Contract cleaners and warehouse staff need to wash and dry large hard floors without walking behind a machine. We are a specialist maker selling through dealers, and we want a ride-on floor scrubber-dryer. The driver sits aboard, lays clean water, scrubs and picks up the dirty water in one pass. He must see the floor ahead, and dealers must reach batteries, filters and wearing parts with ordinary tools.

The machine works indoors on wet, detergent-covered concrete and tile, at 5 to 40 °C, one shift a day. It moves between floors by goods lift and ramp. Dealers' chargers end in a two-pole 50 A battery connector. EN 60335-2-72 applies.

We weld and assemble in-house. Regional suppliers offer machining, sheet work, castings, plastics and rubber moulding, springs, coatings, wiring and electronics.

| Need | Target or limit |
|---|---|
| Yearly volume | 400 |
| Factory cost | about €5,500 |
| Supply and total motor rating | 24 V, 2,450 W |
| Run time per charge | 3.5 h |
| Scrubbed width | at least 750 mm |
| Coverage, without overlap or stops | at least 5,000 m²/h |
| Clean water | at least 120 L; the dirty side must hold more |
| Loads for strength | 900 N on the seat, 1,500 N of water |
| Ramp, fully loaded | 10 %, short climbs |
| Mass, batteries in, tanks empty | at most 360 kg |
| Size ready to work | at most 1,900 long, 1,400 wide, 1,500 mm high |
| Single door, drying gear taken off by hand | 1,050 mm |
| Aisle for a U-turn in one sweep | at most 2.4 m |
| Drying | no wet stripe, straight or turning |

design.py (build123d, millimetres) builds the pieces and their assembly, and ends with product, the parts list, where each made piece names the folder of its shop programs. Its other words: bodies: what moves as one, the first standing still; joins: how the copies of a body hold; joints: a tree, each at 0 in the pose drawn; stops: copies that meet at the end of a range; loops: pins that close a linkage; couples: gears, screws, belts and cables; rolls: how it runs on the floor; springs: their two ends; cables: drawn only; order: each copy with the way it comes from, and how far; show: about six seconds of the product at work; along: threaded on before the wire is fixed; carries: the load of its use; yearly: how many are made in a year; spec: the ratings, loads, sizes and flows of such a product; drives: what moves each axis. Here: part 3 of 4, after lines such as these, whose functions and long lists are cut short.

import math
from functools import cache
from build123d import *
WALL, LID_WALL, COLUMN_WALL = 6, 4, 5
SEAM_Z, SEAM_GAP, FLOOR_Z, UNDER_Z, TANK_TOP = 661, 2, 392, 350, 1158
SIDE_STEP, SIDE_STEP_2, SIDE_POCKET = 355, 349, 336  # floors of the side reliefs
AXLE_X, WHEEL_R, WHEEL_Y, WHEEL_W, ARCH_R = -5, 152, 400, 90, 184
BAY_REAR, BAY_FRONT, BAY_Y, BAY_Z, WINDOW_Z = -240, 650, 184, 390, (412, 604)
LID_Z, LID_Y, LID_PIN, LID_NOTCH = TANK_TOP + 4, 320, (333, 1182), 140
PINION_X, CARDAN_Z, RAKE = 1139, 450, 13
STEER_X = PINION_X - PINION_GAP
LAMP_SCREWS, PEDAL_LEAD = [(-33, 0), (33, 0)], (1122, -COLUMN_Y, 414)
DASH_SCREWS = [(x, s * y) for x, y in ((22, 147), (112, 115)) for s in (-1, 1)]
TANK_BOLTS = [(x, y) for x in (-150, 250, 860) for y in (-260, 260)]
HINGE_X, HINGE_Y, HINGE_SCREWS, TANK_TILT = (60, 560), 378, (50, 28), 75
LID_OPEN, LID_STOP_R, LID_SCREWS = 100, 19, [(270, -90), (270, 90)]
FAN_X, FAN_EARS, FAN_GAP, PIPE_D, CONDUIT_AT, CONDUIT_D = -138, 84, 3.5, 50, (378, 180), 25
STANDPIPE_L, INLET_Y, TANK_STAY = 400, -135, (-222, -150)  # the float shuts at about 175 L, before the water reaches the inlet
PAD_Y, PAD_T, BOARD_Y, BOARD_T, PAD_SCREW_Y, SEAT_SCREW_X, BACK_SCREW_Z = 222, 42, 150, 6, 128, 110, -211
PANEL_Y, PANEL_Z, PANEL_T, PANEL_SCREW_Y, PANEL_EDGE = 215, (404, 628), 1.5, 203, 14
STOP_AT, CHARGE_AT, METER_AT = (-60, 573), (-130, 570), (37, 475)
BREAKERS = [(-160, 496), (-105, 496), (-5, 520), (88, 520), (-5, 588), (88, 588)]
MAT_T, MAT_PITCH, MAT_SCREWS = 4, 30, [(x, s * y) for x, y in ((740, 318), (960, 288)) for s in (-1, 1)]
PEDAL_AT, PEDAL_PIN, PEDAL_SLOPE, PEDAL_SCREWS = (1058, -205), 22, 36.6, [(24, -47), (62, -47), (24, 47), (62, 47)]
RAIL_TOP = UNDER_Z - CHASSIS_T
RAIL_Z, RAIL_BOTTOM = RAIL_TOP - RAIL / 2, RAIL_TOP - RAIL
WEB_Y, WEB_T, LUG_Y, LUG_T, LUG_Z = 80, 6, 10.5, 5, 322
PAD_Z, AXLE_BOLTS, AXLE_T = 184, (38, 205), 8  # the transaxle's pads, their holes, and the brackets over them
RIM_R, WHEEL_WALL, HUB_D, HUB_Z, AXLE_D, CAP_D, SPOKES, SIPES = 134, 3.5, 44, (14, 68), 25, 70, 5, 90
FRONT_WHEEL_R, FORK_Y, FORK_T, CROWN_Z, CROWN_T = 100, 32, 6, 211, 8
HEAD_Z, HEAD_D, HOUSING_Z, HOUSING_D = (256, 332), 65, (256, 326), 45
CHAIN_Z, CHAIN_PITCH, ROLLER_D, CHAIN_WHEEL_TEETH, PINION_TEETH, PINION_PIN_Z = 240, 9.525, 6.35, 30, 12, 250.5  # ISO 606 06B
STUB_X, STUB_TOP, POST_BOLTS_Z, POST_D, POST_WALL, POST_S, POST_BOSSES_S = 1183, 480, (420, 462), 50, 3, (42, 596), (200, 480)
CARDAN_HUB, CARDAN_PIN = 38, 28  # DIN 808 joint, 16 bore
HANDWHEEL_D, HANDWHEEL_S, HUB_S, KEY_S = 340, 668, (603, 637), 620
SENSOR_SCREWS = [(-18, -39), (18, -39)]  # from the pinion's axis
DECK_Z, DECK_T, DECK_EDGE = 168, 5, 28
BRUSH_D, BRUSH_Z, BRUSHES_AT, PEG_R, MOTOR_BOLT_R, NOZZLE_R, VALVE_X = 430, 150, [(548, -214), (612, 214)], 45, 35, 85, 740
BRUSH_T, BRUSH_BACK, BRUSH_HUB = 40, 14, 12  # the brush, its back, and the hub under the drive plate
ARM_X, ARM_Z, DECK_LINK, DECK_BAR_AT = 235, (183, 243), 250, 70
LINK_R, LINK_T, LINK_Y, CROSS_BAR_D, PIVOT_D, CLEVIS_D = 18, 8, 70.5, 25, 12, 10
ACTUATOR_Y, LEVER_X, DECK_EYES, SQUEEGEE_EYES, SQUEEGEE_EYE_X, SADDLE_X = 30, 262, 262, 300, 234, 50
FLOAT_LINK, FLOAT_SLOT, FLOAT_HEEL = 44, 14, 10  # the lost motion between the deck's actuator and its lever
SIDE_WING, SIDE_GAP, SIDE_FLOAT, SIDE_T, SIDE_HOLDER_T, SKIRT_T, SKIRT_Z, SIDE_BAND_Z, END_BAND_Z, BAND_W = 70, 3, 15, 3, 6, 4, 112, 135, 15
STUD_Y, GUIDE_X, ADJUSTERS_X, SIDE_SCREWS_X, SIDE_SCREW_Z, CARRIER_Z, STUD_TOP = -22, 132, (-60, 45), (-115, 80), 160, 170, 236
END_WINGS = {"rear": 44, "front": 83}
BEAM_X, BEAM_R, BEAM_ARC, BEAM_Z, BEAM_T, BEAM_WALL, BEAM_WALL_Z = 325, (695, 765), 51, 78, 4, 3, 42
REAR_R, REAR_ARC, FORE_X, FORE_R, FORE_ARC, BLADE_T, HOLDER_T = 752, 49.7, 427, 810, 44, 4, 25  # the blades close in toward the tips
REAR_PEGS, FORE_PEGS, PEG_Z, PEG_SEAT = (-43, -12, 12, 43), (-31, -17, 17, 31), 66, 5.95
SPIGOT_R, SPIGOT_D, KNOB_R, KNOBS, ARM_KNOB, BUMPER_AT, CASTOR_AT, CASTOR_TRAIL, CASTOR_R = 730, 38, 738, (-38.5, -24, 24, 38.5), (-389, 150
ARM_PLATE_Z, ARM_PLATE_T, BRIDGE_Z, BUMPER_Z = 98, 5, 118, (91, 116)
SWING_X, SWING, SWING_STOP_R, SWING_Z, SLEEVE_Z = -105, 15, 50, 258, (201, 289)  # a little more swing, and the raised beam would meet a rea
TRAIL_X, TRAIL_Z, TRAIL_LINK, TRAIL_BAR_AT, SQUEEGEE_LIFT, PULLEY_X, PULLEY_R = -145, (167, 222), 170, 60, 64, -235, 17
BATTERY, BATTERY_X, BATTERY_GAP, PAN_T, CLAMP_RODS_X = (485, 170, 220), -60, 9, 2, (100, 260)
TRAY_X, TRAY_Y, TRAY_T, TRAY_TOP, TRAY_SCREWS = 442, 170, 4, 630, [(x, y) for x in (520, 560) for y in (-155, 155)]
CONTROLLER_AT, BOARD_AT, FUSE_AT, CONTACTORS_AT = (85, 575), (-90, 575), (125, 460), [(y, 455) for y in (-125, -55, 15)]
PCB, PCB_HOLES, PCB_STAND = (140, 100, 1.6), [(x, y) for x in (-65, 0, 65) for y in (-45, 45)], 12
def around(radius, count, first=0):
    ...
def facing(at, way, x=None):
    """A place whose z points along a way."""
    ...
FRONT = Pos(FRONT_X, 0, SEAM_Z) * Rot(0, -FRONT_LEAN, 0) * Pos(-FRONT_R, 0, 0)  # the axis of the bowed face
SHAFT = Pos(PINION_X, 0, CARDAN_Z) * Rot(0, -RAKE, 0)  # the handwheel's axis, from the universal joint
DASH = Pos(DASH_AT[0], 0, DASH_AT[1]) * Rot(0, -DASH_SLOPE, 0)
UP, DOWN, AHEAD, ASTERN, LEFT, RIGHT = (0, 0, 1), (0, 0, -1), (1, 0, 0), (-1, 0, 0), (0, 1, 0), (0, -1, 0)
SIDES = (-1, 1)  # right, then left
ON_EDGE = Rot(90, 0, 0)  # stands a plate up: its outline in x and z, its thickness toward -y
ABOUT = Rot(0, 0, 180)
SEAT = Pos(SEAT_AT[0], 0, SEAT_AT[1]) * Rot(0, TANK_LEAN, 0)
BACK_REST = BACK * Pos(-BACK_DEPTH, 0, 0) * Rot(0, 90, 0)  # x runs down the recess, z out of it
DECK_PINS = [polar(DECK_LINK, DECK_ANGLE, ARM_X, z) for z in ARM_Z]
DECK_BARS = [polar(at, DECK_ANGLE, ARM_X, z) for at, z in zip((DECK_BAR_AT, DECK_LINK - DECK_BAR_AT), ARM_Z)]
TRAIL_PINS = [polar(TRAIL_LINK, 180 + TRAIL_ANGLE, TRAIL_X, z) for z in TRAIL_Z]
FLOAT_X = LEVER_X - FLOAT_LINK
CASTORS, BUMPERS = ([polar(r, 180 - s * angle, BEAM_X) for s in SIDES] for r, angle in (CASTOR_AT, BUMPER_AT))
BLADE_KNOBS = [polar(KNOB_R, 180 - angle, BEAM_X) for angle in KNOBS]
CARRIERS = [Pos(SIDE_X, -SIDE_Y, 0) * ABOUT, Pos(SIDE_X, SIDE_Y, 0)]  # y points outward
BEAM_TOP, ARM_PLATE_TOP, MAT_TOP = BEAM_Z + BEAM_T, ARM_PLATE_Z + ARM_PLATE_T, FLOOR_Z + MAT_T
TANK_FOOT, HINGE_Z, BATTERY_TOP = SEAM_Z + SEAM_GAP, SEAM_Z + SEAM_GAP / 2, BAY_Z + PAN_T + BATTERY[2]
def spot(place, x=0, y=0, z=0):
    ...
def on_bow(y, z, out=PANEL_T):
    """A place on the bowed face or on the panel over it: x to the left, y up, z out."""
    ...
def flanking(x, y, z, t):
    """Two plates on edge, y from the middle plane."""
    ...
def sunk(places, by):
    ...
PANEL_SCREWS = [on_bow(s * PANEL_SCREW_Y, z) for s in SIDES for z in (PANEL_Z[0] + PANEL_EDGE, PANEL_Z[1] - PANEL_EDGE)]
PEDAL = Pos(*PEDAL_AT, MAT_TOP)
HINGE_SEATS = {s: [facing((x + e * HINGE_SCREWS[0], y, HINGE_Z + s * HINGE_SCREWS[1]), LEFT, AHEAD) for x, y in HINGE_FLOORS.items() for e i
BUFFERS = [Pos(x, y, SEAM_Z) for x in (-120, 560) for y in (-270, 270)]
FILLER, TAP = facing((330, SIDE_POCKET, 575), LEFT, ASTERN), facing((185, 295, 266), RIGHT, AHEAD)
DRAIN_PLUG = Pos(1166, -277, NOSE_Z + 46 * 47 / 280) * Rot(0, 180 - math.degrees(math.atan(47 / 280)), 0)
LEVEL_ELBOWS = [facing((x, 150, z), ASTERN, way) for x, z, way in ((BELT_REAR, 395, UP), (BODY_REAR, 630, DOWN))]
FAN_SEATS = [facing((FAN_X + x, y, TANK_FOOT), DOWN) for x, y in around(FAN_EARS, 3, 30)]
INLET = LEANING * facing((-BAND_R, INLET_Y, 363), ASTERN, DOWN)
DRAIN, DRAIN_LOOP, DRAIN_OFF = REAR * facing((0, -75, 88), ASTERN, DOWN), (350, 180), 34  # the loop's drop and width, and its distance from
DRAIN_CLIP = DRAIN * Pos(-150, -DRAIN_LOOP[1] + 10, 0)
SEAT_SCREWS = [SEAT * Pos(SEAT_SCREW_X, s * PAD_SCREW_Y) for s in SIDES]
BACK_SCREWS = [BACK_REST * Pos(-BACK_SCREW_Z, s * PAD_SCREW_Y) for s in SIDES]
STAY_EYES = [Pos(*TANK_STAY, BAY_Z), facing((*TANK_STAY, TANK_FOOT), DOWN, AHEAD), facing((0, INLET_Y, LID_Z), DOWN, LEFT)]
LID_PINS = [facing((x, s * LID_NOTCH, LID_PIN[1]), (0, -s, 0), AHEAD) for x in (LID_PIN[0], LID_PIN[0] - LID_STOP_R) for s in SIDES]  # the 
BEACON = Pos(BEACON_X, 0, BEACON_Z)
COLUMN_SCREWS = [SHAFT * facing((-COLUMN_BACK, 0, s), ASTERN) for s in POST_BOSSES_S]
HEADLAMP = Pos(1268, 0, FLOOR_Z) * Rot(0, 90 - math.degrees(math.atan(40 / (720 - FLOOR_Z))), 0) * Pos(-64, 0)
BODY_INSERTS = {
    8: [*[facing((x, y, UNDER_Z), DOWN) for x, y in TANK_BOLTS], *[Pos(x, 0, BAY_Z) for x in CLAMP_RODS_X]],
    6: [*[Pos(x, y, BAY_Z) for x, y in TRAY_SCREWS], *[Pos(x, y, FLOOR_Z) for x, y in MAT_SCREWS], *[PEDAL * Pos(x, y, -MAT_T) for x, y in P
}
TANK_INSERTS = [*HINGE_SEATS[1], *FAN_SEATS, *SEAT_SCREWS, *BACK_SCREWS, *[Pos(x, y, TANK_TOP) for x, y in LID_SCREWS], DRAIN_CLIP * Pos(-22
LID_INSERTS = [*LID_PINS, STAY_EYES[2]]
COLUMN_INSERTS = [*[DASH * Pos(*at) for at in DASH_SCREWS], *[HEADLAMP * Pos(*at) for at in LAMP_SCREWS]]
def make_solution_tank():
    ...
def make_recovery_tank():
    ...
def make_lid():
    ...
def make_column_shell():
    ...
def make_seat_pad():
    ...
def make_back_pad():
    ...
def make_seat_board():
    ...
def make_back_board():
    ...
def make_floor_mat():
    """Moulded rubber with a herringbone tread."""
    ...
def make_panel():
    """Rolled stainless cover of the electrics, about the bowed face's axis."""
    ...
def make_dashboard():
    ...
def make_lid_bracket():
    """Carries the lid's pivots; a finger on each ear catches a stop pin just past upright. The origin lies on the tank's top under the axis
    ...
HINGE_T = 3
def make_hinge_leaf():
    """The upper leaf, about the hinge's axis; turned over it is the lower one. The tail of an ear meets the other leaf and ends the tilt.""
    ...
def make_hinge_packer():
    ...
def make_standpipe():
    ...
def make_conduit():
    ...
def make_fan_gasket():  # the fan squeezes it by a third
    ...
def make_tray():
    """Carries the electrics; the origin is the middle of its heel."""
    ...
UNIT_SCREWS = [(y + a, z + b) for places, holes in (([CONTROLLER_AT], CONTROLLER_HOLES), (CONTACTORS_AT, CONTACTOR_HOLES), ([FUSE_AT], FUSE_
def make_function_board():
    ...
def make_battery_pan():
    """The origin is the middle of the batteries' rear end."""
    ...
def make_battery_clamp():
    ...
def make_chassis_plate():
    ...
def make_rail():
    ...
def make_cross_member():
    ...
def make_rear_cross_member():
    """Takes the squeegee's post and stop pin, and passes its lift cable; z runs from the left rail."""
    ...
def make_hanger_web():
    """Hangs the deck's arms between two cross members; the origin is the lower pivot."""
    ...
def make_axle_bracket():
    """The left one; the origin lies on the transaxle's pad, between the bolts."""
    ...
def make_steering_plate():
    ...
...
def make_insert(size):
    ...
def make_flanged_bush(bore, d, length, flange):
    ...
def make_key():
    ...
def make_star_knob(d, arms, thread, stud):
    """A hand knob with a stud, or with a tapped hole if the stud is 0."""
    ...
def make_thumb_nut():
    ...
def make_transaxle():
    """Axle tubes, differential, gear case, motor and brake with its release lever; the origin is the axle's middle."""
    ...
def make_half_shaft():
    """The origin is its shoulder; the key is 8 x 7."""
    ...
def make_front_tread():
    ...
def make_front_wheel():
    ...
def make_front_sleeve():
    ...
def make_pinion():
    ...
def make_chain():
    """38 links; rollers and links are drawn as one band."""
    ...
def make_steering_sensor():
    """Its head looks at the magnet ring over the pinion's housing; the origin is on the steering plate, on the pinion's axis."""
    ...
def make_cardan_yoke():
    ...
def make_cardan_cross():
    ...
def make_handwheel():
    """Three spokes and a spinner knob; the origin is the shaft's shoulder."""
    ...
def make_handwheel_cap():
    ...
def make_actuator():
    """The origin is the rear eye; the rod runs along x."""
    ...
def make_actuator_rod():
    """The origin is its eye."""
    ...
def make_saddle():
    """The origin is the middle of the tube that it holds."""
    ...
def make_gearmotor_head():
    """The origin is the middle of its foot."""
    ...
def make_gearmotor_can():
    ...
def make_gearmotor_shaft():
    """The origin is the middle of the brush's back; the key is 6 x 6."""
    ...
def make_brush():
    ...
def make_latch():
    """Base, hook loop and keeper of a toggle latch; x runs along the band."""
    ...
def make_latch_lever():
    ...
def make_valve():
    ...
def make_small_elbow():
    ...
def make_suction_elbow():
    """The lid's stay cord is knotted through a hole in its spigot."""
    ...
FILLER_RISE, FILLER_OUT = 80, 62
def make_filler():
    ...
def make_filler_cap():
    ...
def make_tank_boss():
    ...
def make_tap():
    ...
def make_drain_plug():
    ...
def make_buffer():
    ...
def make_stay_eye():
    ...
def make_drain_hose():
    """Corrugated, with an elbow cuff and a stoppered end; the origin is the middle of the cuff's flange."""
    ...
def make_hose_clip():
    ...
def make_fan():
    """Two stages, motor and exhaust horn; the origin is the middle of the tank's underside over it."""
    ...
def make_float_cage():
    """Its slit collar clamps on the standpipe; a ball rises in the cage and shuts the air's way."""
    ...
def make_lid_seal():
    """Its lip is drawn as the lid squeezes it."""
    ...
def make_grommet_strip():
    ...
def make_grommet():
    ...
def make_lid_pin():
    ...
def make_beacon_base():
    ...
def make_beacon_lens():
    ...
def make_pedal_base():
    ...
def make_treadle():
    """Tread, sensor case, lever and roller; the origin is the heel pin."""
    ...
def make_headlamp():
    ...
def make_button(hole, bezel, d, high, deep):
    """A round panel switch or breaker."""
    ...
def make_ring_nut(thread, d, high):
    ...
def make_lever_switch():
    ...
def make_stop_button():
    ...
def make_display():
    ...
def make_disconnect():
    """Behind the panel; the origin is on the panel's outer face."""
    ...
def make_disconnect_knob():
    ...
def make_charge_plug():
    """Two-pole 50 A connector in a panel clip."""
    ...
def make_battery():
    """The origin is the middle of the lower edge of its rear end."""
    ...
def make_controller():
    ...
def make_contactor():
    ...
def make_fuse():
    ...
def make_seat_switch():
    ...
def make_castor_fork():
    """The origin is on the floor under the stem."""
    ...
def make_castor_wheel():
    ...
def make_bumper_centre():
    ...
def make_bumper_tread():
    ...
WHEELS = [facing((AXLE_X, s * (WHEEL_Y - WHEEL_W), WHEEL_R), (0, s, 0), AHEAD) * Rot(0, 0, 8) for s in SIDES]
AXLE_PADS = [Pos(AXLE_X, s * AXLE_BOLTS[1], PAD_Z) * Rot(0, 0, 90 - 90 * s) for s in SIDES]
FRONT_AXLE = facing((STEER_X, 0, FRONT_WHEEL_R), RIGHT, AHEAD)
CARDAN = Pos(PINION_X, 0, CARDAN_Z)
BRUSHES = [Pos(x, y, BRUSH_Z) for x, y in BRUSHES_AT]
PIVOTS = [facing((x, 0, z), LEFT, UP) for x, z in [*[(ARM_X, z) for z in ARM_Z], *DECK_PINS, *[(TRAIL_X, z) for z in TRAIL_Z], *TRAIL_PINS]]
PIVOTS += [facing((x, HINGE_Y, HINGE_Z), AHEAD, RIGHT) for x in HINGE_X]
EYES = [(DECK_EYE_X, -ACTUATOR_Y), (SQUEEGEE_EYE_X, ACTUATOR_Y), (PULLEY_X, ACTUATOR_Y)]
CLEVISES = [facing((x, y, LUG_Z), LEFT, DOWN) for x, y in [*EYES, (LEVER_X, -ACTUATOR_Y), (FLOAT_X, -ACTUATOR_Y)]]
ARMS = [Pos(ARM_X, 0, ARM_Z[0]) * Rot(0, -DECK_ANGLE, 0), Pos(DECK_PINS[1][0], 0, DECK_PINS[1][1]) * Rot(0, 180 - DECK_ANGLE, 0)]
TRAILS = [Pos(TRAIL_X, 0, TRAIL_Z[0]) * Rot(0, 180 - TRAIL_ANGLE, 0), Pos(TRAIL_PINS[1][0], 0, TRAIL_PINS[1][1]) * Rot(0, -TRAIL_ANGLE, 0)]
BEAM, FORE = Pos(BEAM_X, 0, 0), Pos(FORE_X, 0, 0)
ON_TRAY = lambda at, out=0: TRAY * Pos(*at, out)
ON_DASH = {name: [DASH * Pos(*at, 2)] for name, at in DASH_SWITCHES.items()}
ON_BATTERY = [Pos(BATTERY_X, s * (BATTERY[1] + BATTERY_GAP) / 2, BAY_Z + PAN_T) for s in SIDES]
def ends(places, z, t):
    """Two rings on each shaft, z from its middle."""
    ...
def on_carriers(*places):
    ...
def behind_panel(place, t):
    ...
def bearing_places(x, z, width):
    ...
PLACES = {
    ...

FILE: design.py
    "Swing post": [Pos(SWING_X, 0, SLEEVE_Z[0] - 1.3)],
    # traction
    "Transaxle": [Pos(AXLE_X, 0, WHEEL_R)],
    "Thread-locked axle bolt": [pad * Pos(s * AXLE_BOLTS[0], 0, AXLE_T) for pad in AXLE_PADS for s in SIDES],
    "Half shaft": sunk(WHEELS, -HUB_Z[0]),
    "Wheel hub": WHEELS,
    "Wheel centre": WHEELS,
    "Tyre": WHEELS,
    "Shaft washer": [*sunk(WHEELS, -HUB_Z[1]), *[facing(spot(brush, z=-BRUSH_HUB), DOWN) for brush in BRUSHES], facing((SWING_X, 0, SLEEVE_Z[0] - 1.3), DOWN)],
    "Wheel cap": sunk(WHEELS, -88),
    # steering
    "Fork crown": [Pos(STEER_X, 0, CROWN_Z)],
    "Fork leg": flanking(STEER_X, FORK_Y, FRONT_WHEEL_R, FORK_T),
    "Spindle": [Pos(STEER_X, 0, CROWN_Z)],
    "Chain wheel": [Pos(STEER_X, 0, CHAIN_Z)],
    "Spindle bearing inner": bearing_places(STEER_X, HEAD_Z, 15),
    "Spindle bearing outer": bearing_places(STEER_X, HEAD_Z, 15),
    "Spindle spacer": [Pos(STEER_X, 0, HEAD_Z[0] + 15)],
    "Spindle nut": [Pos(STEER_X, 0, HEAD_Z[1])],
    "Front wheel": [FRONT_AXLE],
    "Front tread": [FRONT_AXLE],
    "Front wheel sleeve": [FRONT_AXLE],
    "Front axle bolt": sunk([FRONT_AXLE], -FORK_Y - FORK_T),
    "Lock nut M12": [facing((STEER_X, FORK_Y + FORK_T, FRONT_WHEEL_R), LEFT), SHAFT * Pos(0, 0, HUB_S[1] + 2.5)],
    "Pinion bearing inner": bearing_places(PINION_X, HOUSING_Z, 9),
    "Pinion bearing outer": bearing_places(PINION_X, HOUSING_Z, 9),
    "Pinion shaft": [CARDAN],
    "Pinion": [Pos(PINION_X, 0, CHAIN_Z)],
    "Pinion pin": [facing((PINION_X, -12, PINION_PIN_Z), LEFT)],
    "Steering chain": [Pos(STEER_X, 0, CHAIN_Z)],
    "Sensor ring": [Pos(PINION_X, 0, HOUSING_Z[1] + 2)],
    "Steering sensor": [Pos(PINION_X, 0, RAIL_BOTTOM)],
    "Sensor screw": [Pos(PINION_X + x, y, RAIL_BOTTOM + 3) for x, y in SENSOR_SCREWS],
    "Cardan yoke": [CARDAN, SHAFT * Rot(180, 0, 90)],
    "Cardan cross": [SHAFT],
    "Cardan pin": [CARDAN * facing((0, -16, -CARDAN_PIN), LEFT), SHAFT * facing((-16, 0, CARDAN_PIN), AHEAD)],
    "Steering shaft": [SHAFT * Rot(0, 0, 90)],
    "Post": [SHAFT * Pos(0, 0, POST_S[0])],
    "Post cheek": flanking(STUB_X, POST_D / 2, POST_BOLTS_Z[0], 5),
    "Post boss": sunk(COLUMN_SCREWS, COLUMN_WALL + 13.3),
    "Post bush": [SHAFT * facing((0, 0, POST_S[0]), DOWN), SHAFT * Pos(0, 0, POST_S[1])],
    "Post bolt": [facing((STUB_X, -POST_D / 2 - 5, z), RIGHT) for z in POST_BOLTS_Z],
    "Post nut": [facing((STUB_X, POST_D / 2 + 5, z), LEFT) for z in POST_BOLTS_Z],
    "Handwheel key": [SHAFT * Rot(0, 0, 90) * Pos(5, 0, KEY_S)],
    "Handwheel": [SHAFT * Pos(0, 0, HUB_S[0]) * Rot(0, 0, 90)],
    "Handwheel washer": [SHAFT * Pos(0, 0, HUB_S[1])],
    "Handwheel cap": [SHAFT * Pos(0, 0, HANDWHEEL_S - 4)],
    # linkages and their actuators
    "Deck link": [arm * place for arm in ARMS for place in flanking(0, LINK_Y, 0, LINK_T)],
    "Squeegee link": [arm * place for arm in TRAILS for place in flanking(0, LINK_Y, 0, LINK_T)],
    "Cross bar": [arm * Pos(at, LINK_Y + LINK_T - 1) * ON_EDGE for arms, at in ((ARMS, DECK_BAR_AT), (TRAILS, TRAIL_BAR_AT)) for arm in arms],
    "Link bush": [arm * facing((x, s * (LINK_Y + LINK_T), 0), (0, s, 0)) for arms, length in ((ARMS, DECK_LINK), (TRAILS, TRAIL_LINK)) for arm in arms for s in SIDES for x in (0, length)],
    "Lift lever": [Pos(DECK_BARS[0][0], LINK_T / 2 - ACTUATOR_Y, DECK_BARS[0][1]) * ON_EDGE],
    "Pivot pin": PIVOTS,
    "Pivot clip": ends(PIVOTS, WEB_Y + WEB_T + 0.325, 1.1),
    "Clevis pin": CLEVISES,
    "Clevis clip": [place * ABOUT for place in ends(CLEVISES, LUG_Y + LUG_T + 0.325, 1)],
    "Actuator": [Pos(*EYES[0], LUG_Z), Pos(*EYES[1], LUG_Z) * ABOUT],
    "Float cheek": [Pos(0, -ACTUATOR_Y, 0) * place for place in flanking(FLOAT_X, LUG_Y, LUG_Z, LUG_T)],
    "Float sleeve": [facing((FLOAT_X - FLOAT_HEEL, -ACTUATOR_Y, LUG_Z), ASTERN)],
    "Actuator rod": [Pos(FLOAT_X, -ACTUATOR_Y, LUG_Z), Pos(SQUEEGEE_EYE_X - SQUEEGEE_EYES, ACTUATOR_Y, LUG_Z) * ABOUT],
    "Saddle": [Pos(SADDLE_X, ACTUATOR_Y, LUG_Z)],
    "Saddle screw": [facing((SADDLE_X, ACTUATOR_Y + s * 28, RAIL_TOP - 2.5), DOWN) for s in SIDES],
    "Pulley": [CLEVISES[2]],
    # brush deck
    "Deck plate": [DECK],
    "Deck lug": flanking(DECK_PINS[0][0], WEB_Y, DECK_Z, WEB_T),
    "Brush gear head": [Pos(x, y, DECK_Z) for x, y in BRUSHES_AT],
    "Brush motor": [Pos(x, y, DECK_Z) for x, y in BRUSHES_AT],
    "Brush shaft": BRUSHES,
    "Thread-locked motor bolt": [facing((x, y, DECK_Z - DECK_T), DOWN) for x, y in MOTOR_BOLTS],
    "Brush hub": BRUSHES,
    "Drive plate": BRUSHES,
    "Brush": BRUSHES,
    "Nozzle": [Pos(x, y, DECK_Z) for x, y in NOZZLES],
    "Nozzle nut": [facing((x, y, DECK_Z - DECK_T), DOWN) for x, y in NOZZLES],
    "Solenoid valve": [Pos(VALVE_X, 0, DECK_Z)],
    "Valve screw": [Pos(x, y, DECK_Z + 3) for x, y in VALVE_SCREWS],
    **{f"{end.title()} {piece}": [DECK] for end in END_WINGS for piece in ("skirt", "band")},
    "End band screw": [place for end in END_WINGS for place in end_screws(end, SKIRT_T + 1)],
    "Side carrier": CARRIERS,
    "Skirt holder": CARRIERS,
    "Side skirt": CARRIERS,
    "Side band": on_carriers(Pos(0, 0, SIDE_BAND_Z), Pos(0, 0, SIDE_BAND_Z) * Rot(0, 180, 0)),
    "Side band screw": on_carriers(*side_screws(BAND_OUT)),
    "Carrier screw": on_carriers(*carrier_screws(HOLDER_OUT + SIDE_T)),
    "Band latch": on_carriers(facing((0, BAND_OUT, SIDE_BAND_Z), LEFT, ASTERN)),
    "Latch lever": on_carriers(facing((0, BAND_OUT, SIDE_BAND_Z), LEFT, ASTERN)),
    "Guide sleeve": on_carriers(Pos(0, STUD_Y, CARRIER_Z + SIDE_T)),
    "Guide bush": on_carriers(Pos(-GUIDE_X, STUD_Y, CARRIER_Z + SIDE_T)),
    "Adjuster nut": on_carriers(*[Pos(-x, STUD_Y, CARRIER_Z + SIDE_T) for x in ADJUSTERS_X]),
    "Skirt adjuster": on_carriers(*[Pos(-x, STUD_Y, DECK_Z + 10) for x in ADJUSTERS_X]),
    "Spring stud": on_carriers(Pos(0, STUD_Y, DECK_Z)),
    "Guide stud": on_carriers(Pos(-GUIDE_X, STUD_Y, DECK_Z)),
    "Stud washer": on_carriers(Pos(0, STUD_Y, STUD_TOP)),
    "Stud nut": on_carriers(Pos(0, STUD_Y, STUD_TOP + 3)),
    "Skirt spring": on_carriers(Pos(0, STUD_Y, DECK_Z + BUSH_TOP)),
    # squeegee
    "Swing bracket": [Pos(SWING_X, 0, SWING_Z)],
    "Swing sleeve": [Pos(SWING_X, 0, SLEEVE_Z[0])],
    "Swing bush": [facing((SWING_X, 0, z), way) for z, way in zip(SLEEVE_Z, (DOWN, UP))],
    "Centring spring": [facing(a, Vector(b) - Vector(a)) * Pos(0, 0, SPRING_HOOK) for a, b in SPRING_ENDS],
    "Arm plate": [Pos(ARM_KNOB[0], 0, ARM_PLATE_Z)],
    "Arm lug": flanking(TRAIL_PINS[0][0], WEB_Y, ARM_PLATE_TOP, WEB_T),
    "Beam plate": [Pos(BEAM_X, 0, BEAM_Z)],
    "Rear wall": [BEAM],
    "Front wall": [FORE],
    "Spigot": [Pos(BEAM_X - SPIGOT_R, 0, BEAM_Z + 0.5)],
    "Knob boss": [Pos(ARM_KNOB[0], s * ARM_KNOB[1], BEAM_TOP) for s in SIDES],
    "Bumper axle": [Pos(x, y, BEAM_TOP) for x, y in BUMPERS],
    "Castor bridge": [Pos(x, y, BEAM_TOP) for x, y in CASTORS],
    "Blade holder": [BEAM],
    "Rear blade": [BEAM],
    "Front blade": [FORE],
    "Blade peg": sunk([*[BEAM * place for place in pegs(REAR_R, REAR_PEGS, AHEAD)], *[FORE * place for place in pegs(FORE_R, FORE_PEGS, ASTERN)]], 8),
    "Blade knob": [Pos(x, y, BEAM_TOP) for x, y in BLADE_KNOBS],
    "Beam knob": [Pos(ARM_KNOB[0], s * ARM_KNOB[1], ARM_PLATE_TOP) * Rot(0, 0, 20) for s in SIDES],
    "Castor fork": [Pos(x, y, 0) for x, y in CASTORS],
    "Castor wheel": [facing((x - CASTOR_TRAIL, y, CASTOR_R), LEFT) for x, y in CASTORS],
    "Thumb nut": [Pos(x, y, BEAM_TOP + 0.5) for x, y in CASTORS],
    "Castor knob": [Pos(x, y, BRIDGE_Z + 3) for x, y in CASTORS],
    "Bumper wheel": [Pos(x, y, BUMPER_Z[0]) for x, y in BUMPERS],
    "Bumper tread": [Pos(x, y, BUMPER_Z[0]) for x, y in BUMPERS],
    "Bumper washer": [Pos(x, y, BUMPER_Z[1] + 0.5) for x, y in BUMPERS],
    "Bumper nut": [Pos(x, y, BUMPER_Z[1] + 2.1) for x, y in BUMPERS],
    # solution tank, footboard and column
    "Solution tank": [Pos()],
    "Insert M8": [*BODY_INSERTS[8], BEACON],
    "Body insert": BODY_INSERTS[6],
    "Thread-locked tank bolt": [facing((x, y, RAIL_TOP), DOWN) for x, y in TANK_BOLTS],
    "Buffer": BUFFERS,
    "Filler neck": [FILLER],
    "Filler cap": [FILLER * facing((0, FILLER_RISE, FILLER_OUT), LEFT)],
    "Tank boss": [TAP, DRAIN_PLUG],
    "Tap": sunk([TAP], -4),
    "Drain plug": sunk([DRAIN_PLUG], -4),
    "Level elbow": LEVEL_ELBOWS,
    "Floor mat": [Pos(0, 0, FLOOR_Z)],
    "Mat screw": [Pos(x, y, MAT_TOP) for x, y in MAT_SCREWS],
    "Pedal base": [PEDAL],
    "Pedal treadle": [PEDAL * Pos(0, 0, PEDAL_PIN)],
    "Pedal bolt": [PEDAL * Pos(x, y, 4) for x, y in PEDAL_SCREWS],
    "Column shell": [Pos()],
    "Column insert": COLUMN_INSERTS,
    "Column washer": COLUMN_SCREWS,
    "Column screw": sunk(COLUMN_SCREWS, -2),
    "Grommet": [facing(PEDAL_LEAD, RIGHT)],
    "Headlamp": [HEADLAMP],
    "Headlamp screw": [HEADLAMP * Pos(x, y, 7) for x, y in LAMP_SCREWS],
    "Dashboard": [DASH],
    "Dashboard screw": [DASH * Pos(x, y, 2) for x, y in DASH_SCREWS],
    "Key switch": ON_DASH["key"],
    "Direction switch": ON_DASH["direction"],
    "Horn button": ON_DASH["horn"],
    "Emergency stop button": ON_DASH["stop"],
    "Display": ON_DASH["display"],
    "Switch nut": [*[behind_panel(ON_DASH[name][0], 2) for name in ("key", "direction", "horn", "stop")], behind_panel(on_bow(*METER_AT), PANEL_T + 0.08)],
    "Display nut": [behind_panel(ON_DASH["display"][0], 2)],
    # electrics
    "Battery pan": [Pos(BATTERY_X, 0, BAY_Z)],
    "Battery": ON_BATTERY,
    "Clamp rod": [Pos(x, 0, BAY_Z + 238) for x in CLAMP_RODS_X],
    "Battery clamp": [Pos(sum(CLAMP_RODS_X) / 2, 0, BATTERY_TOP)],
    "Wing nut": [Pos(x, 0, BATTERY_TOP + 4) for x in CLAMP_RODS_X],
    "Tray": [Pos(TRAY_X, 0, BAY_Z)],
    "Tray screw": [Pos(x, y, BAY_Z + TRAY_T) for x, y in TRAY_SCREWS],
    "Traction controller": [ON_TRAY(CONTROLLER_AT)],
    "Contactor": [ON_TRAY(at) for at in CONTACTORS_AT],
    "Main fuse": [ON_TRAY(FUSE_AT)],
    "Unit screw": [ON_TRAY(at, 3) for at in UNIT_SCREWS],
    "Standoff": [ON_TRAY(BOARD_AT, -TRAY_T) * Pos(*at) for at in PCB_HOLES],
    "Function board": [ON_TRAY(BOARD_AT, PCB_STAND - TRAY_T)],
    "Board screw": [ON_TRAY(BOARD_AT, PCB_STAND - TRAY_T + PCB[2]) * Pos(*at) for at in PCB_HOLES],
    "Panel": [FRONT],
    "Panel screw": PANEL_SCREWS,
    "Battery disconnect": [on_bow(*STOP_AT)],
    "Disconnect knob": [on_bow(*STOP_AT)],
    "Disconnect screw": [on_bow(*STOP_AT) * Pos(0, s * 22) for s in SIDES],
    "Charge connector": [on_bow(*CHARGE_AT)],
    "Breaker": [on_bow(*at) for at in BREAKERS],
    "Breaker nut": [behind_panel(on_bow(*at), PANEL_T + 0.03) for at in BREAKERS],
    "Fan breaker": [on_bow(*METER_AT)],
    # recovery tank and lid
    "Recovery tank": [Pos()],
    "Tank insert": TANK_INSERTS,
    "Hinge leaf": [Pos(x, HINGE_Y, HINGE_Z) * Rot(0, turn, 0) for turn in (180, 0) for x in HINGE_X],
    "Hinge packer": [facing((HINGE_X[1], SIDE_STEP_2, HINGE_Z + s * HINGE_SCREWS[1]), LEFT, AHEAD) for s in SIDES],

    "Rear hinge screw": sunk([*HINGE_SEATS[-1][:2], *HINGE_SEATS[1][:2]], -HINGE_T),
    "Front hinge screw": sunk([*HINGE_SEATS[-1][2:], *HINGE_SEATS[1][2:]], SIDE_STEP_2 - SIDE_STEP - HINGE_T),
    "Standpipe": [Pos(FAN_X, 0, TANK_FOOT)],
    "Conduit": [Pos(*CONDUIT_AT, TANK_FOOT - 0.5)],
    "Float cage": [Pos(FAN_X, 0, TANK_FOOT + STANDPIPE_L)],
    "Fan gasket": [Pos(FAN_X, 0, TANK_FOOT - 5)],
    "Suction fan": [Pos(FAN_X, 0, TANK_FOOT)],
    "Fan bolt": sunk(FAN_SEATS, -9),
    "Suction elbow": [INLET],
    "Drain hose": [DRAIN],
    "Hose clip": [DRAIN_CLIP],
    "Clip screw": [DRAIN_CLIP * Pos(-22, 0, 3)],
    "Seat board": [SEAT],
    "Seat pad": [SEAT * Pos(0, 0, BOARD_T)],
    "Seat switch": [SEAT * Pos(200, 0, BOARD_T)],
    "Back board": [BACK_REST],
    "Back pad": [BACK_REST * Pos(0, 0, BOARD_T)],
    "Pad screw": sunk([*SEAT_SCREWS, *BACK_SCREWS], -BOARD_T),
    "Lid seal": [Pos(0, 0, TANK_TOP)],
    "Lid bracket": [Pos(LID_PIN[0], 0, TANK_TOP)],
    "Bracket screw": [Pos(x, y, TANK_TOP + 3) for x, y in LID_SCREWS],
    "Lid": [Pos()],
    "Lid insert": LID_INSERTS,
    "Stay eye": STAY_EYES,
    "Lid pin": LID_PINS,
    "Beacon base": [BEACON],
    "Beacon lens": [BEACON * Pos(0, 0, 32)],
}
PLACES["Thread-locked shaft bolt"] = sunk(PLACES["Shaft washer"], -3)


def copies(name, piece):
    return [place * piece for place in PLACES[name]]


if __name__ == "__main__":
    assembly = Compound(children=[
        *copies("Chassis plate", make_chassis_plate()),  # Chassis plate
        *copies("Rail", make_rail()),  # Rail
        *copies("Cross member", make_cross_member()),  # Cross member
        *copies("Rear cross member", make_rear_cross_member()),  # Rear cross member
        *copies("Hanger web", make_hanger_web()),  # Hanger web
        *copies("Axle bracket", make_axle_bracket()),  # Axle bracket
        *copies("Steering plate", make_steering_plate()),  # Steering plate
        *copies("Head tube", make_head_tube()),  # Head tube
        *copies("Pinion housing", make_pinion_housing()),  # Pinion housing
        *copies("Stop pin", make_stop_pin()),  # Stop pin
        *copies("Post stub", make_post_stub()),  # Post stub
        *copies("Lug", make_lug()),  # Lug
        *copies("Swing post", make_swing_post()),  # Swing post
        *copies("Transaxle", make_transaxle()),  # Transaxle
        *copies("Thread-locked axle bolt", make_screw("hex", 10, 25)),  # Thread-locked axle bolt
        *copies("Half shaft", make_half_shaft()),  # Half shaft
        *copies("Grommet strip", make_grommet_strip()),  # Grommet strip
        *copies("Wheel hub", make_wheel_hub()),  # Wheel hub
        *copies("Wheel centre", make_wheel_centre()),  # Wheel centre
        *copies("Tyre", make_tyre()),  # Tyre
        *copies("Shaft washer", make_ring(8.4, 35, 3)),  # Shaft washer
        *copies("Thread-locked shaft bolt", make_screw("hex", 8, 20)),  # Thread-locked shaft bolt
        *copies("Wheel cap", make_wheel_cap()),  # Wheel cap
        *copies("Fork crown", make_fork_crown()),  # Fork crown
        *copies("Fork leg", make_fork_leg()),  # Fork leg
        *copies("Chain wheel", make_chain_wheel()),  # Chain wheel
        *copies("Spindle", make_spindle()),  # Spindle
        *copies("Spindle spacer", make_spindle_spacer()),  # Spindle spacer
        *copies("Spindle bearing inner", make_ring(25, 33.6, 15)),  # Spindle bearing inner
        *copies("Spindle bearing outer", make_ring(34.2, 52, 15)),  # Spindle bearing outer
        *copies("Spindle nut", make_thin_nut(20, 30, 10)),  # Spindle nut
        *copies("Front wheel", make_front_wheel()),  # Front wheel
        *copies("Front tread", make_front_tread()),  # Front tread
        *copies("Front wheel sleeve", make_front_sleeve()),  # Front wheel sleeve
        *copies("Front axle bolt", make_screw("hex", 12, 100)),  # Front axle bolt
        *copies("Lock nut M12", make_lock_nut(12)),  # Lock nut M12
        *copies("Pinion bearing inner", make_ring(15, 20.4, 9)),  # Pinion bearing inner
        *copies("Pinion bearing outer", make_ring(21, 32, 9)),  # Pinion bearing outer
        *copies("Pinion shaft", make_pinion_shaft()),  # Pinion shaft
        *copies("Pinion", make_pinion()),  # Pinion
        *copies("Pinion pin", make_dowel(5, 24)),  # Pinion pin
        *copies("Steering chain", make_chain()),  # Steering chain
        *copies("Sensor ring", make_ring(20, 44, 10)),  # Sensor ring
        *copies("Steering sensor", make_steering_sensor()),  # Steering sensor
        *copies("Sensor screw", make_screw("button", 4, 8)),  # Sensor screw
        *copies("Cardan yoke", make_cardan_yoke()),  # Cardan yoke
        *copies("Cardan cross", make_cardan_cross()),  # Cardan cross
        *copies("Cardan pin", make_dowel(5, 32)),  # Cardan pin
        *copies("Steering shaft", make_steering_shaft()),  # Steering shaft
        *copies("Post", make_post()),  # Post
        *copies("Post cheek", make_post_cheek()),  # Post cheek
        *copies("Post boss", make_post_boss()),  # Post boss
        *copies("Post bush", make_post_bush()),  # Post bush
        *copies("Post bolt", make_screw("hex", 10, 75)),  # Post bolt
        *copies("Post nut", make_lock_nut(10)),  # Post nut
        *copies("Handwheel key", make_key()),  # Handwheel key
        *copies("Handwheel", make_handwheel()),  # Handwheel
        *copies("Handwheel washer", make_ring(13, 24, 2.5)),  # Handwheel washer
        *copies("Handwheel cap", make_handwheel_cap()),  # Handwheel cap
        *copies("Deck link", make_deck_link()),  # Deck link
        *copies("Squeegee link", make_squeegee_link()),  # Squeegee link
        *copies("Cross bar", make_cross_bar()),  # Cross bar
        *copies("Lift lever", make_lift_lever()),  # Lift lever
        *copies("Float cheek", make_float_cheek()),  # Float cheek
        *copies("Float sleeve", make_float_sleeve()),  # Float sleeve
        *copies("Link bush", make_flanged_bush(12.1, 14, LINK_T, 20)),  # Link bush
        *copies("Pivot pin", make_pivot_pin()),  # Pivot pin
        *copies("Pivot clip", make_clip(9, 18.5, 1.1)),  # Pivot clip
        *copies("Clevis pin", make_clevis_pin()),  # Clevis pin
        *copies("Clevis clip", make_clip(8, 16, 1)),  # Clevis clip
        *copies("Actuator", make_actuator()),  # Actuator
        *copies("Actuator rod", make_actuator_rod()),  # Actuator rod
        *copies("Saddle", make_saddle()),  # Saddle
        *copies("Saddle screw", make_screw("button", 4, 6)),  # Saddle screw
        *copies("Pulley", make_pulley()),  # Pulley
        *copies("Deck plate", make_deck_plate()),  # Deck plate
        *copies("Deck lug", make_deck_lug()),  # Deck lug
        *copies("Brush gear head", make_gearmotor_head()),  # Brush gear head
        *copies("Brush motor", make_gearmotor_can()),  # Brush motor
        *copies("Brush shaft", make_gearmotor_shaft()),  # Brush shaft
        *copies("Thread-locked motor bolt", make_screw("hex", 8, 20)),  # Thread-locked motor bolt
        *copies("Brush hub", make_brush_hub()),  # Brush hub
        *copies("Drive plate", make_drive_plate()),  # Drive plate
        *copies("Brush", make_brush()),  # Brush
        *copies("Nozzle", make_small_elbow()),  # Nozzle
        *copies("Nozzle nut", make_ring_nut(12, 17, 3)),  # Nozzle nut
        *copies("Solenoid valve", make_valve()),  # Solenoid valve
        *copies("Valve screw", make_screw("button", 5, 8)),  # Valve screw
        *copies("Front skirt", make_front_skirt()),  # Front skirt
        *copies("Front band", make_front_band()),  # Front band
        *copies("Rear skirt", make_rear_skirt()),  # Rear skirt
        *copies("Rear band", make_rear_band()),  # Rear band
        *copies("End band screw", make_screw("button", 5, 10)),  # End band screw
        *copies("Side carrier", make_side_carrier()),  # Side carrier
        *copies("Skirt holder", make_skirt_holder()),  # Skirt holder
        *copies("Side skirt", make_side_skirt()),  # Side skirt
        *copies("Side band", make_side_band()),  # Side band
        *copies("Side band screw", make_screw("button", 5, 12)),  # Side band screw
        *copies("Carrier screw", make_screw("button", 6, 10)),  # Carrier screw
        *copies("Band latch", make_latch()),  # Band latch
        *copies("Latch lever", make_latch_lever()),  # Latch lever
        *copies("Guide sleeve", make_guide_sleeve()),  # Guide sleeve
        *copies("Guide bush", make_guide_bush()),  # Guide bush
        *copies("Skirt adjuster", make_screw("hex", 6, 10)),  # Skirt adjuster
        *copies("Adjuster nut", make_thin_nut(6, 10, 3)),  # Adjuster nut
        *copies("Spring stud", make_spring_stud()),  # Spring stud
        *copies("Guide stud", make_guide_stud()),  # Guide stud
        *copies("Stud washer", make_ring(6.4, 17, 3)),  # Stud washer
        *copies("Stud nut", make_lock_nut(6)),  # Stud nut
        *copies("Skirt spring", make_skirt_spring()),  # Skirt spring
        *copies("Swing bracket", make_swing_bracket()),  # Swing bracket
        *copies("Swing sleeve", make_swing_sleeve()),  # Swing sleeve
        *copies("Swing bush", make_flanged_bush(25.05, 28, 20, 35)),  # Swing bush
        *copies("Centring spring", make_centring_spring()),  # Centring spring
        *copies("Arm plate", make_arm_plate()),  # Arm plate
        *copies("Arm lug", make_arm_lug()),  # Arm lug
        *copies("Beam plate", make_beam_plate()),  # Beam plate
        *copies("Rear wall", make_rear_wall()),  # Rear wall
        *copies("Front wall", make_front_wall()),  # Front wall
        *copies("Spigot", make_spigot()),  # Spigot
        *copies("Knob boss", make_knob_boss()),  # Knob boss
        *copies("Bumper axle", make_bumper_axle()),  # Bumper axle
        *copies("Castor bridge", make_castor_bridge()),  # Castor bridge
        *copies("Blade holder", make_blade_holder()),  # Blade holder
        *copies("Rear blade", make_rear_blade()),  # Rear blade
        *copies("Front blade", make_front_blade()),  # Front blade
        *copies("Blade peg", make_dowel(6, 12)),  # Blade peg
        *copies("Blade knob", make_star_knob(60, 5, 8, 25)),  # Blade knob
        *copies("Beam knob", make_star_knob(80, 4, 10, 20)),  # Beam knob
        *copies("Castor fork", make_castor_fork()),  # Castor fork
        *copies("Castor wheel", make_castor_wheel()),  # Castor wheel
        *copies("Thumb nut", make_thumb_nut()),  # Thumb nut
        *copies("Castor knob", make_star_knob(60, 5, 10, 0)),  # Castor knob
        *copies("Bumper wheel", make_bumper_centre()),  # Bumper wheel
        *copies("Bumper tread", make_bumper_tread()),  # Bumper tread
        *copies("Bumper washer", make_ring(8.4, 16, 1.6)),  # Bumper washer
        *copies("Bumper nut", make_lock_nut(8)),  # Bumper nut
        *copies("Solution tank", make_solution_tank()),  # Solution tank
        *copies("Insert M8", make_insert(8)),  # Insert M8
        *copies("Body insert", make_insert(6)),  # Body insert
        *copies("Thread-locked tank bolt", make_screw("hex", 8, 16)),  # Thread-locked tank bolt
        *copies("Buffer", make_buffer()),  # Buffer
        *copies("Filler neck", make_filler()),  # Filler neck
        *copies("Filler cap", make_filler_cap()),  # Filler cap
        *copies("Tank boss", make_tank_boss()),  # Tank boss
        *copies("Tap", make_tap()),  # Tap
        *copies("Drain plug", make_drain_plug()),  # Drain plug
        *copies("Level elbow", make_small_elbow()),  # Level elbow
        *copies("Floor mat", make_floor_mat()),  # Floor mat
        *copies("Mat screw", make_screw("button", 6, 12)),  # Mat screw
        *copies("Pedal base", make_pedal_base()),  # Pedal base
        *copies("Pedal treadle", make_treadle()),  # Pedal treadle
        *copies("Pedal bolt", make_screw("hex", 6, 16)),  # Pedal bolt
        *copies("Column shell", make_column_shell()),  # Column shell
        *copies("Column washer", make_ring(6.4, 24, 2)),  # Column washer
        *copies("Grommet", make_grommet()),  # Grommet
        *copies("Column screw", make_screw("button", 6, 16)),  # Column screw
        *copies("Headlamp", make_headlamp()),  # Headlamp
        *copies("Column insert", make_insert(6)),  # Column insert
        *copies("Headlamp screw", make_screw("button", 6, 16)),  # Headlamp screw
        *copies("Dashboard", make_dashboard()),  # Dashboard
        *copies("Dashboard screw", make_screw("button", 6, 12)),  # Dashboard screw
        *copies("Key switch", make_lever_switch()),  # Key switch
        *copies("Direction switch", make_lever_switch()),  # Direction switch
        *copies("Horn button", make_button(22, 28, 18, 7, 30)),  # Horn button
        *copies("Emergency stop button", make_stop_button()),  # Emergency stop button
        *copies("Display", make_display()),  # Display
        *copies("Switch nut", make_ring_nut(22, 28, 5)),  # Switch nut
        *copies("Display nut", make_ring_nut(40, 48, 5)),  # Display nut
        *copies("Battery pan", make_battery_pan()),  # Battery pan
        *copies("Battery", make_battery()),  # Battery
        *copies("Clamp rod", make_stud_bar(8, 250)),  # Clamp rod
        *copies("Battery clamp", make_battery_clamp()),  # Battery clamp
        *copies("Wing nut", make_wing_nut()),  # Wing nut
        *copies("Tray", make_tray()),  # Tray
        *copies("Tray screw", make_screw("button", 6, 12)),  # Tray screw
        *copies("Traction controller", make_controller()),  # Traction controller
        *copies("Contactor", make_contactor()),  # Contactor
        *copies("Main fuse", make_fuse()),  # Main fuse
        *copies("Unit screw", make_screw("button", 4, 8)),  # Unit screw
        *copies("Standoff", make_ring(3, 4.2, PCB_STAND)),  # Standoff
        *copies("Function board", make_function_board()),  # Function board
        *copies("Board screw", make_screw("pan", 3, 6)),  # Board screw
        *copies("Panel", make_panel()),  # Panel
        *copies("Panel screw", make_screw("button", 6, 10)),  # Panel screw
        *copies("Battery disconnect", make_disconnect()),  # Battery disconnect
        *copies("Disconnect knob", make_disconnect_knob()),  # Disconnect knob
        *copies("Disconnect screw", make_screw("button", 5, 8)),  # Disconnect screw
        *copies("Charge connector", make_charge_plug()),  # Charge connector
        *copies("Breaker", make_button(12, 15, 10, 13, 30)),  # Breaker
        *copies("Breaker nut", make_ring_nut(12, 17, 3)),  # Breaker nut
        *copies("Fan breaker", make_button(22, 28, 18, 18, 34)),  # Fan breaker
        *copies("Recovery tank", make_recovery_tank()),  # Recovery tank
        *copies("Tank insert", make_insert(6)),  # Tank insert
        *copies("Hinge leaf", make_hinge_leaf()),  # Hinge leaf
        *copies("Hinge packer", make_hinge_packer()),  # Hinge packer
        *copies("Rear hinge screw", make_screw("button", 6, 12)),  # Rear hinge screw
        *copies("Front hinge screw", make_screw("button", 6, 20)),  # Front hinge screw
        *copies("Standpipe", make_standpipe()),  # Standpipe
        *copies("Conduit", make_conduit()),  # Conduit
        *copies("Float cage", make_float_cage()),  # Float cage
        *copies("Fan gasket", make_fan_gasket()),  # Fan gasket
        *copies("Suction fan", make_fan()),  # Suction fan
        *copies("Fan bolt", make_screw("hex", 6, 20)),  # Fan bolt
        *copies("Suction elbow", make_suction_elbow()),  # Suction elbow
        *copies("Drain hose", make_drain_hose()),  # Drain hose
        *copies("Hose clip", make_hose_clip()),  # Hose clip
        *copies("Clip screw", make_screw("button", 6, 12)),  # Clip screw
        *copies("Seat board", make_seat_board()),  # Seat board
        *copies("Seat pad", make_seat_pad()),  # Seat pad
        *copies("Seat switch", make_seat_switch()),  # Seat switch
        *copies("Back board", make_back_board()),  # Back board
        *copies("Back pad", make_back_pad()),  # Back pad
        *copies("Pad screw", make_screw("button", 6, 16)),  # Pad screw
        *copies("Lid seal", make_lid_seal()),  # Lid seal
        *copies("Lid bracket", make_lid_bracket()),  # Lid bracket
        *copies("Bracket screw", make_screw("button", 6, 12)),  # Bracket screw
        *copies("Lid", make_lid()),  # Lid
        *copies("Lid insert", make_insert(6)),  # Lid insert
        *copies("Lid pin", make_lid_pin()),  # Lid pin
        *copies("Stay eye", make_stay_eye()),  # Stay eye
        *copies("Beacon base", make_beacon_base()),  # Beacon base
        *copies("Beacon lens", make_beacon_lens()),  # Beacon lens
    ])


# ---------------------------------------------------------------- the product
def each(name, *numbers):
    return [f"{name}-{k}" for k in numbers or range(1, len(PLACES[name]) + 1)]


def every(*names):
    return [copy for name in names for copy in each(name)]


def share(k, parts, *names):
    """The k-th of so many equal shares of each piece's copies."""
    return [copy for name in names for n in [len(PLACES[name]) // parts] for copy in each(name)[k * n : (k + 1) * n]]


def joined(how, hosts, *guests):
    """The copies of each guest are shared out evenly among the hosts."""
    listed = lambda names: each(names) if isinstance(names, str) else names
    hosts = listed(hosts)
    return [[copy, hosts[k * len(hosts) // len(copies)], how] for copies in map(listed, guests) for k, copy in enumerate(copies)]


def hole(d, mouth, depth, pitch=None):
    return {"male": False, "d": d, "pitch": pitch or COARSE[d], "from": list(mouth), "to": [mouth[0], mouth[1], mouth[2] + depth]}


def stud(d, end, start=0, pitch=None):
    return {"male": True, "d": d, "pitch": pitch or COARSE[d], "from": [0, 0, start], "to": [0, 0, end]}


def made(name, material, finish):
    return {name: {"folder": name.lower().replace(" ", "_"), "material": material, "finish": finish}}


def standard(name, what, finish=None):
    return {name: {"bought": what, **({"finish": finish} if finish else {})}}


def bought(name, what, material, finish, grams, *threads):
    return {name: {"bought": what, "material": material, "finish": finish, "grams": grams, **({"threads": list(threads)} if threads else {})}}


def put(names, way=UP, travel=60):
    return [{"put": names, "from": list(way), "travel": travel}]


def led(names, *moves):
    return [{"put": names, "path": [list(move) for move in moves]}]


def axis_of(copy, local=UP):
    name, k = copy.rsplit("-", 1)
    place = PLACES[name][int(k) - 1]
    return tuple(round(v, 5) + 0.0 for v in (place * Pos(local)).position - place.position)


def driven(names, travel=30, local=UP):
    """Copies that go in along an axis of their own: one step for each direction."""
    steps = {}
    for copy in names:
        steps.setdefault(axis_of(copy, local), []).append(copy)
    return [step for way, group in steps.items() for step in put(group, way, travel)]


def group(name, first, *steps):
    return [{"group": name, "steps": [{"put": first}, *sum(steps, [])]}]


def hinge(name, on, moves, at, axis, limits=None, **more):
    return {"name": name, "type": "hinge", "on": on, "moves": moves, "at": list(at), "axis": list(axis), **({"range": list(limits)} if limits else {}), **more}


def slide(name, on, moves, at, axis, limits, **more):
    return {**hinge(name, on, moves, at, axis, limits, **more), "type": "slide"}


COARSE = {5: 0.8, 6: 1, 8: 1.25, 10: 1.5, 12: 1.75}
HANDS = ("right", "left")
STEEL, STAINLESS = "mild steel S235", "stainless steel 304"
BLACK, ZINC, BRIGHT, GREY, TEAL = "#10141c paint", "zinc steel", "stainless steel", "#7f929c plastic", "#1a9fc0 plastic"
ORANGE, YELLOW, RED, PAD = "#e8592a rubber", "#f9b414 plastic", "#b3162f plastic", "#14213d plastic"
TRANSAXLE = "transaxle: permanent-magnet motor 24 V 800 W 3000 rpm, gearbox 24:1, with differential and spring-applied brake"
GEARMOTOR = "brush gearmotor: permanent-magnet motor 24 V 500 W 3000 rpm, right-angle gearbox 18:1"
ACTUATOR = "linear actuator 24 V 60 W, 1500 N, 75 stroke, self-locking lead screw, potentiometer and end switches"
FRONT_WHEEL, BUMPER, CASTOR = "polyurethane wheel 200 x 50 with ball bearings", "bumper wheel 120 x 25, plain bore 12", "castor 60 mm with M10 stem"
CARDAN_JOINT, LATCH = "universal joint DIN 808, 16 x 32", "toggle latch with hook loop, to weld on"
STEERING_SENSOR = "Hall angle sensor 5 V, one turn, with clamp-on magnet ring, 20 bore"
PEDAL_UNIT, BEACON_LAMP, INSERT_M6 = "accelerator pedal with Hall sensor 5 V and return spring", "amber LED beacon 24 V 6 W, single-bolt mount", "knurled closed-end insert M6"

PANEL_THREAD = stud(22, -12, pitch=1)

PIECES = {
    **made("Chassis plate", STEEL, BLACK),
    **made("Rail", STEEL, BLACK),
    **made("Cross member", STEEL, BLACK),
    **made("Rear cross member", STEEL, BLACK),
    **made("Hanger web", STEEL, BLACK),
    **made("Axle bracket", STEEL, BLACK),
    **made("Steering plate", STEEL, BLACK),
    **made("Head tube", STEEL, BLACK),
    **made("Pinion housing", STEEL, BLACK),
    **made("Stop pin", STEEL, BLACK),
    **made("Post stub", STEEL, BLACK),
    **made("Lug", STEEL, BLACK),
    **made("Swing post", STEEL, BLACK),
    **bought("Transaxle", TRANSAXLE, "aluminium A380", "black paint", 19500, *[hole(10, (a * AXLE_BOLTS[0], s * AXLE_BOLTS[1], PAD_Z - WHEEL_R), -22) for a in SIDES for s in SIDES]),
    **standard("Thread-locked axle bolt", "ISO4017 M10x25"),
    **bought("Half shaft", TRANSAXLE, "steel C45", ZINC, 1100, hole(8, (0, 0, HUB_Z[1] - HUB_Z[0] - 1), -22)),
    **bought("Grommet strip", "grommet strip for 4 mm plate, EPDM", "rubber EPDM", "black rubber", 25),
    **made("Wheel hub", STEEL, ZINC),
    **made("Wheel centre", "PA6-GF30", "#d9dde3 plastic"),
    **made("Tyre", "rubber NR", "#5d7278 rubber"),
    **bought("Shaft washer", "washer 8.4 x 35 x 3", STEEL, ZINC, 21),
    **standard("Thread-locked shaft bolt", "ISO4017 M8x20"),
    **made("Wheel cap", "TPE", "#4b7a92 plastic"),
    **made("Fork crown", STEEL, BLACK),
    **made("Fork leg", STEEL, BLACK),
    **made("Chain wheel", STEEL, BLACK),
    **made("Spindle", "case-hardening steel 16MnCr5", BLACK),
    **made("Spindle spacer", STEEL, ZINC),
    **standard("Spindle bearing inner", "BEARING 6205"),
    **standard("Spindle bearing outer", "BEARING 6205"),
    **standard("Spindle nut", "ISO4035 M20x1.5"),
    **bought("Front wheel", FRONT_WHEEL, "aluminium A380", "#27405a paint", 1500),
    **bought("Front tread", FRONT_WHEEL, "TPU", "#14203a rubber", 550),
    **bought("Front wheel sleeve", FRONT_WHEEL, STAINLESS, BRIGHT, 120),
    **standard("Front axle bolt", "ISO4017 M12x100"),
    **standard("Lock nut M12", "ISO7040 M12"),
    **standard("Pinion bearing inner", "BEARING 6002"),
    **standard("Pinion bearing outer", "BEARING 6002"),
    **made("Pinion shaft", "steel C45", ZINC),
    **bought("Pinion", "sprocket 06B-1, 12 teeth, 15 bore", "steel C45", "blackened steel", 60),
    **bought("Pinion pin", "hardened dowel pin ISO 8734, 5 x 24", "bearing steel 100Cr6", "steel", 4),
    **bought("Steering chain", "roller chain 06B-1, 38 links", "steel C45", "blackened steel", 150),
    **bought("Sensor ring", STEERING_SENSOR, "aluminium A380", "aluminium", 35),
    **bought("Steering sensor", STEERING_SENSOR, "PA6", "black plastic", 30),
    **standard("Sensor screw", "ISO7380 M4x8", BRIGHT),
    **bought("Cardan yoke", CARDAN_JOINT, "steel C45", "blackened steel", 150),
    **bought("Cardan cross", CARDAN_JOINT, "steel C45", "blackened steel", 30),
    **bought("Cardan pin", "hardened dowel pin ISO 8734, 5 x 32", "bearing steel 100Cr6", "steel", 5),
    **made("Steering shaft", "steel C45", ZINC),
    **made("Post", STEEL, BLACK),
    **made("Post cheek", STEEL, BLACK),
    **made("Post boss", STEEL, BLACK),
    **made("Post bush", "acetal (POM)", "black plastic"),
    **standard("Post bolt", "ISO4017 M10x75"),
    **standard("Post nut", "ISO7040 M10"),
    **bought("Handwheel key", "parallel key DIN 6885 A 5 x 5 x 28", "steel C45", "steel", 5),
    **bought("Handwheel", "steering wheel 340 mm with spinner knob, polyurethane on steel", "TPU", "#17263a plastic", 1500),
    **standard("Handwheel washer", "ISO7089 M12"),
    **bought("Handwheel cap", "steering wheel hub cap, 44 bore", "PP", "#17263a plastic", 20),
    **made("Deck link", STEEL, BLACK),
    **made("Squeegee link", STEEL, BLACK),
    **made("Cross bar", STEEL, BLACK),
    **made("Lift lever", STEEL, BLACK),
    **made("Float cheek", STEEL, ZINC),
    **made("Float sleeve", STEEL, ZINC),
    **bought("Link bush", "flanged plain bush 12 x 14 x 9", "acetal (POM)", "dark grey plastic", 1),
    **made("Pivot pin", STAINLESS, BRIGHT),
    **standard("Pivot clip", "DIN6799 9", BRIGHT),
    **made("Clevis pin", STAINLESS, BRIGHT),
    **standard("Clevis clip", "DIN6799 8", BRIGHT),
    **bought("Actuator", ACTUATOR, "aluminium A380", "aluminium", 1050),
    **bought("Actuator rod", ACTUATOR, STAINLESS, BRIGHT, 250),
    **bought("Saddle", "pipe saddle, 36 mm", STEEL, ZINC, 35),
    **standard("Saddle screw", "ISO7380 M4x6", BRIGHT),
    **made("Pulley", "acetal (POM)", "white plastic"),
    **made("Deck plate", STEEL, BLACK),
    **made("Deck lug", STEEL, BLACK),
    **bought("Brush gear head", GEARMOTOR, "aluminium A380", "aluminium", 3200, *[hole(8, (x, y, 0), 18) for x, y in around(MOTOR_BOLT_R, 4, 45)]),
    **bought("Brush motor", GEARMOTOR, STEEL, "black paint", 6000),
    **bought("Brush shaft", GEARMOTOR, "steel C45", "steel", 230, hole(8, (0, 0, 1 - BRUSH_HUB), 22)),
    **standard("Thread-locked motor bolt", "ISO4017 M8x20"),
    **made("Brush hub", STEEL, ZINC),
    **made("Drive plate", STEEL, ZINC),
    **bought("Brush", "disc brush 430 mm, polypropylene bristles, with three drive pegs and a magnet ring", "PP", "dark grey plastic", 2300),
    **bought("Nozzle", "bulkhead hose elbow M12 x 1", "PP", "black plastic", 6, stud(12, -10, pitch=1)),
    **bought("Nozzle nut", "ring nut M12 x 1", "PA6", "black plastic", 1, hole(12, (0, 0, 0), 3, 1)),
    **bought("Solenoid valve", "solenoid water valve 24 V 8 W, one inlet and two outlets", "PA6", "black plastic", 220),
    **standard("Valve screw", "ISO7380 M5x8", BRIGHT),
    **made("Front skirt", "rubber NR", ORANGE),
    **made("Front band", STAINLESS, BRIGHT),
    **made("Rear skirt", "rubber NR", ORANGE),
    **made("Rear band", STAINLESS, BRIGHT),
    **standard("End band screw", "ISO7380 M5x10", BRIGHT),
    **made("Side carrier", STEEL, BLACK),
    **made("Skirt holder", STEEL, BLACK),
    **made("Side skirt", "rubber NR", ORANGE),
    **made("Side band", STAINLESS, BRIGHT),
    **standard("Side band screw", "ISO7380 M5x12", BRIGHT),
    **standard("Carrier screw", "ISO7380 M6x10", BRIGHT),
    **bought("Band latch", LATCH, STAINLESS, BRIGHT, 45),
    **bought("Latch lever", LATCH, STAINLESS, "#d8242c paint", 12),
    **made("Guide sleeve", "brass C360", "nickel"),
    **made("Guide bush", "brass C360", "nickel"),
    **standard("Skirt adjuster", "ISO4017 M6x10"),
    **standard("Adjuster nut", "ISO4035 M6"),
    **made("Spring stud", STAINLESS, BRIGHT),
    **made("Guide stud", STAINLESS, BRIGHT),
    **bought("Stud washer", "washer DIN 7349, 6.4 x 17 x 3", STAINLESS, BRIGHT, 5),
    **standard("Stud nut", "ISO7040 M6"),
    **made("Skirt spring", STAINLESS, BRIGHT),
    **made("Swing bracket", STEEL, BLACK),
    **made("Swing sleeve", STEEL, BLACK),
    **bought("Swing bush", "flanged plain bush 25 x 28 x 21", "acetal (POM)", "dark grey plastic", 5),
    **made("Centring spring", STAINLESS, BRIGHT),
    **made("Arm plate", STEEL, ZINC),
    **made("Arm lug", STEEL, ZINC),
    **made("Beam plate", STAINLESS, BRIGHT),
    **made("Rear wall", STAINLESS, BRIGHT),
    **made("Front wall", STAINLESS, BRIGHT),
    **made("Spigot", STAINLESS, BRIGHT),
    **made("Knob boss", STAINLESS, BRIGHT),
    **made("Bumper axle", STAINLESS, BRIGHT),
    **made("Castor bridge", STAINLESS, BRIGHT),
    **made("Blade holder", "HDPE", "dark grey plastic"),
    **made("Rear blade", "rubber NR", "#d5293f rubber"),
    **made("Front blade", "rubber NR", "#2c3f52 rubber"),
    **standard("Blade peg", "ISO2338 6x12"),
    **bought("Blade knob", "star knob 60 with stud M8 x 25", "PA6", "black plastic", 40, stud(8, -25)),
    **bought("Beam knob", "cross knob 80 with stud M10 x 20", "PA6", YELLOW, 60, stud(10, -20)),
    **bought("Castor fork", CASTOR, STAINLESS, BRIGHT, 170, stud(10, BRIDGE_Z + 24, 72)),
    **bought("Castor wheel", CASTOR, "TPU", "black plastic", 70),
    **bought("Thumb nut", "high knurled thumb nut M10", "PA6", YELLOW, 25, hole(10, (0, 0, 0), BRIDGE_Z - BEAM_TOP - 0.5)),
    **bought("Castor knob", "star knob 60, tapped M10", "PA6", "black plastic", 35, hole(10, (0, 0, 0), 27)),
    **bought("Bumper wheel", BUMPER, "PP", "white plastic", 100),
    **bought("Bumper tread", BUMPER, "TPE", "#44596b rubber", 95),
    **standard("Bumper washer", "ISO7089 M8"),
    **standard("Bumper nut", "ISO7040 M8"),
    **made("Solution tank", "HDPE", GREY),
    **bought("Insert M8", "knurled closed-end insert M8", "brass C360", "brass", 8, hole(8, (0, 0, 0), -16)),
    **bought("Body insert", INSERT_M6, "brass C360", "brass", 5, hole(6, (0, 0, 0), -12)),
    **standard("Thread-locked tank bolt", "ISO4017 M8x16"),
    **bought("Buffer", "push-in rubber buffer 40 x 2", "rubber", "black rubber", 4),
    **bought("Filler neck", "angled weld-in filler neck, 50 mm", "HDPE", "black plastic", 90, {**hole(70, (0, FILLER_RISE, FILLER_OUT), 0, 3), "to": [0, FILLER_RISE - 20, FILLER_OUT]}),
    **bought("Filler cap", "vented screw cap, 70 mm", "PP", "black plastic", 50, stud(70, -16, pitch=3)),
    **bought("Tank boss", "weld-in threaded boss M20 x 1.5", "HDPE", "black plastic", 9, hole(20, (0, 0, 4), -30, 1.5)),
    **bought("Tap", "tank tap M20 x 1.5 with strainer and 12 mm hose tail", "PP", "black plastic", 70, stud(20, -28, pitch=1.5)),
    **bought("Drain plug", "drain plug M20 x 1.5 with seal", "PP", "white plastic", 9, stud(20, -28, pitch=1.5)),
    **bought("Level elbow", "weld-in hose elbow, 12 mm", "HDPE", "black plastic", 6),
    **made("Floor mat", "rubber EPDM", "#33465a rubber"),
    **standard("Mat screw", "ISO7380 M6x12", BRIGHT),
    **bought("Pedal base", PEDAL_UNIT, STEEL, "black paint", 480),
    **bought("Pedal treadle", PEDAL_UNIT, "PA6", "black plastic", 420),
    **standard("Pedal bolt", "ISO4017 M6x16"),
    **made("Column shell", "HDPE", TEAL),
    **bought("Column washer", "washer 6.4 x 24 x 2", STAINLESS, BRIGHT, 7),
    **bought("Grommet", "push-in cable grommet 8 x 5", "rubber", "black rubber", 1),
    **standard("Column screw", "ISO7380 M6x16", BRIGHT),
    **bought("Headlamp", "LED headlamp 24 V 6 W", "PC", "#9db8cc plastic", 110),
    **bought("Column insert", INSERT_M6, "brass C360", "brass", 5, hole(6, (0, 0, 0), -12)),
    **standard("Headlamp screw", "ISO7380 M6x16", BRIGHT),
    **made("Dashboard", "aluminium 5052-H32", BLACK),
    **standard("Dashboard screw", "ISO7380 M6x12", BRIGHT),
    **bought("Key switch", "key switch 24 V 10 A, 22 mm", "zinc", "chrome", 45, PANEL_THREAD),
    **bought("Direction switch", "three-way selector switch 24 V, 22 mm", "PA6", "black plastic", 30, PANEL_THREAD),
    **bought("Horn button", "push button 24 V, 22 mm", "PA6", "green plastic", 20, PANEL_THREAD),
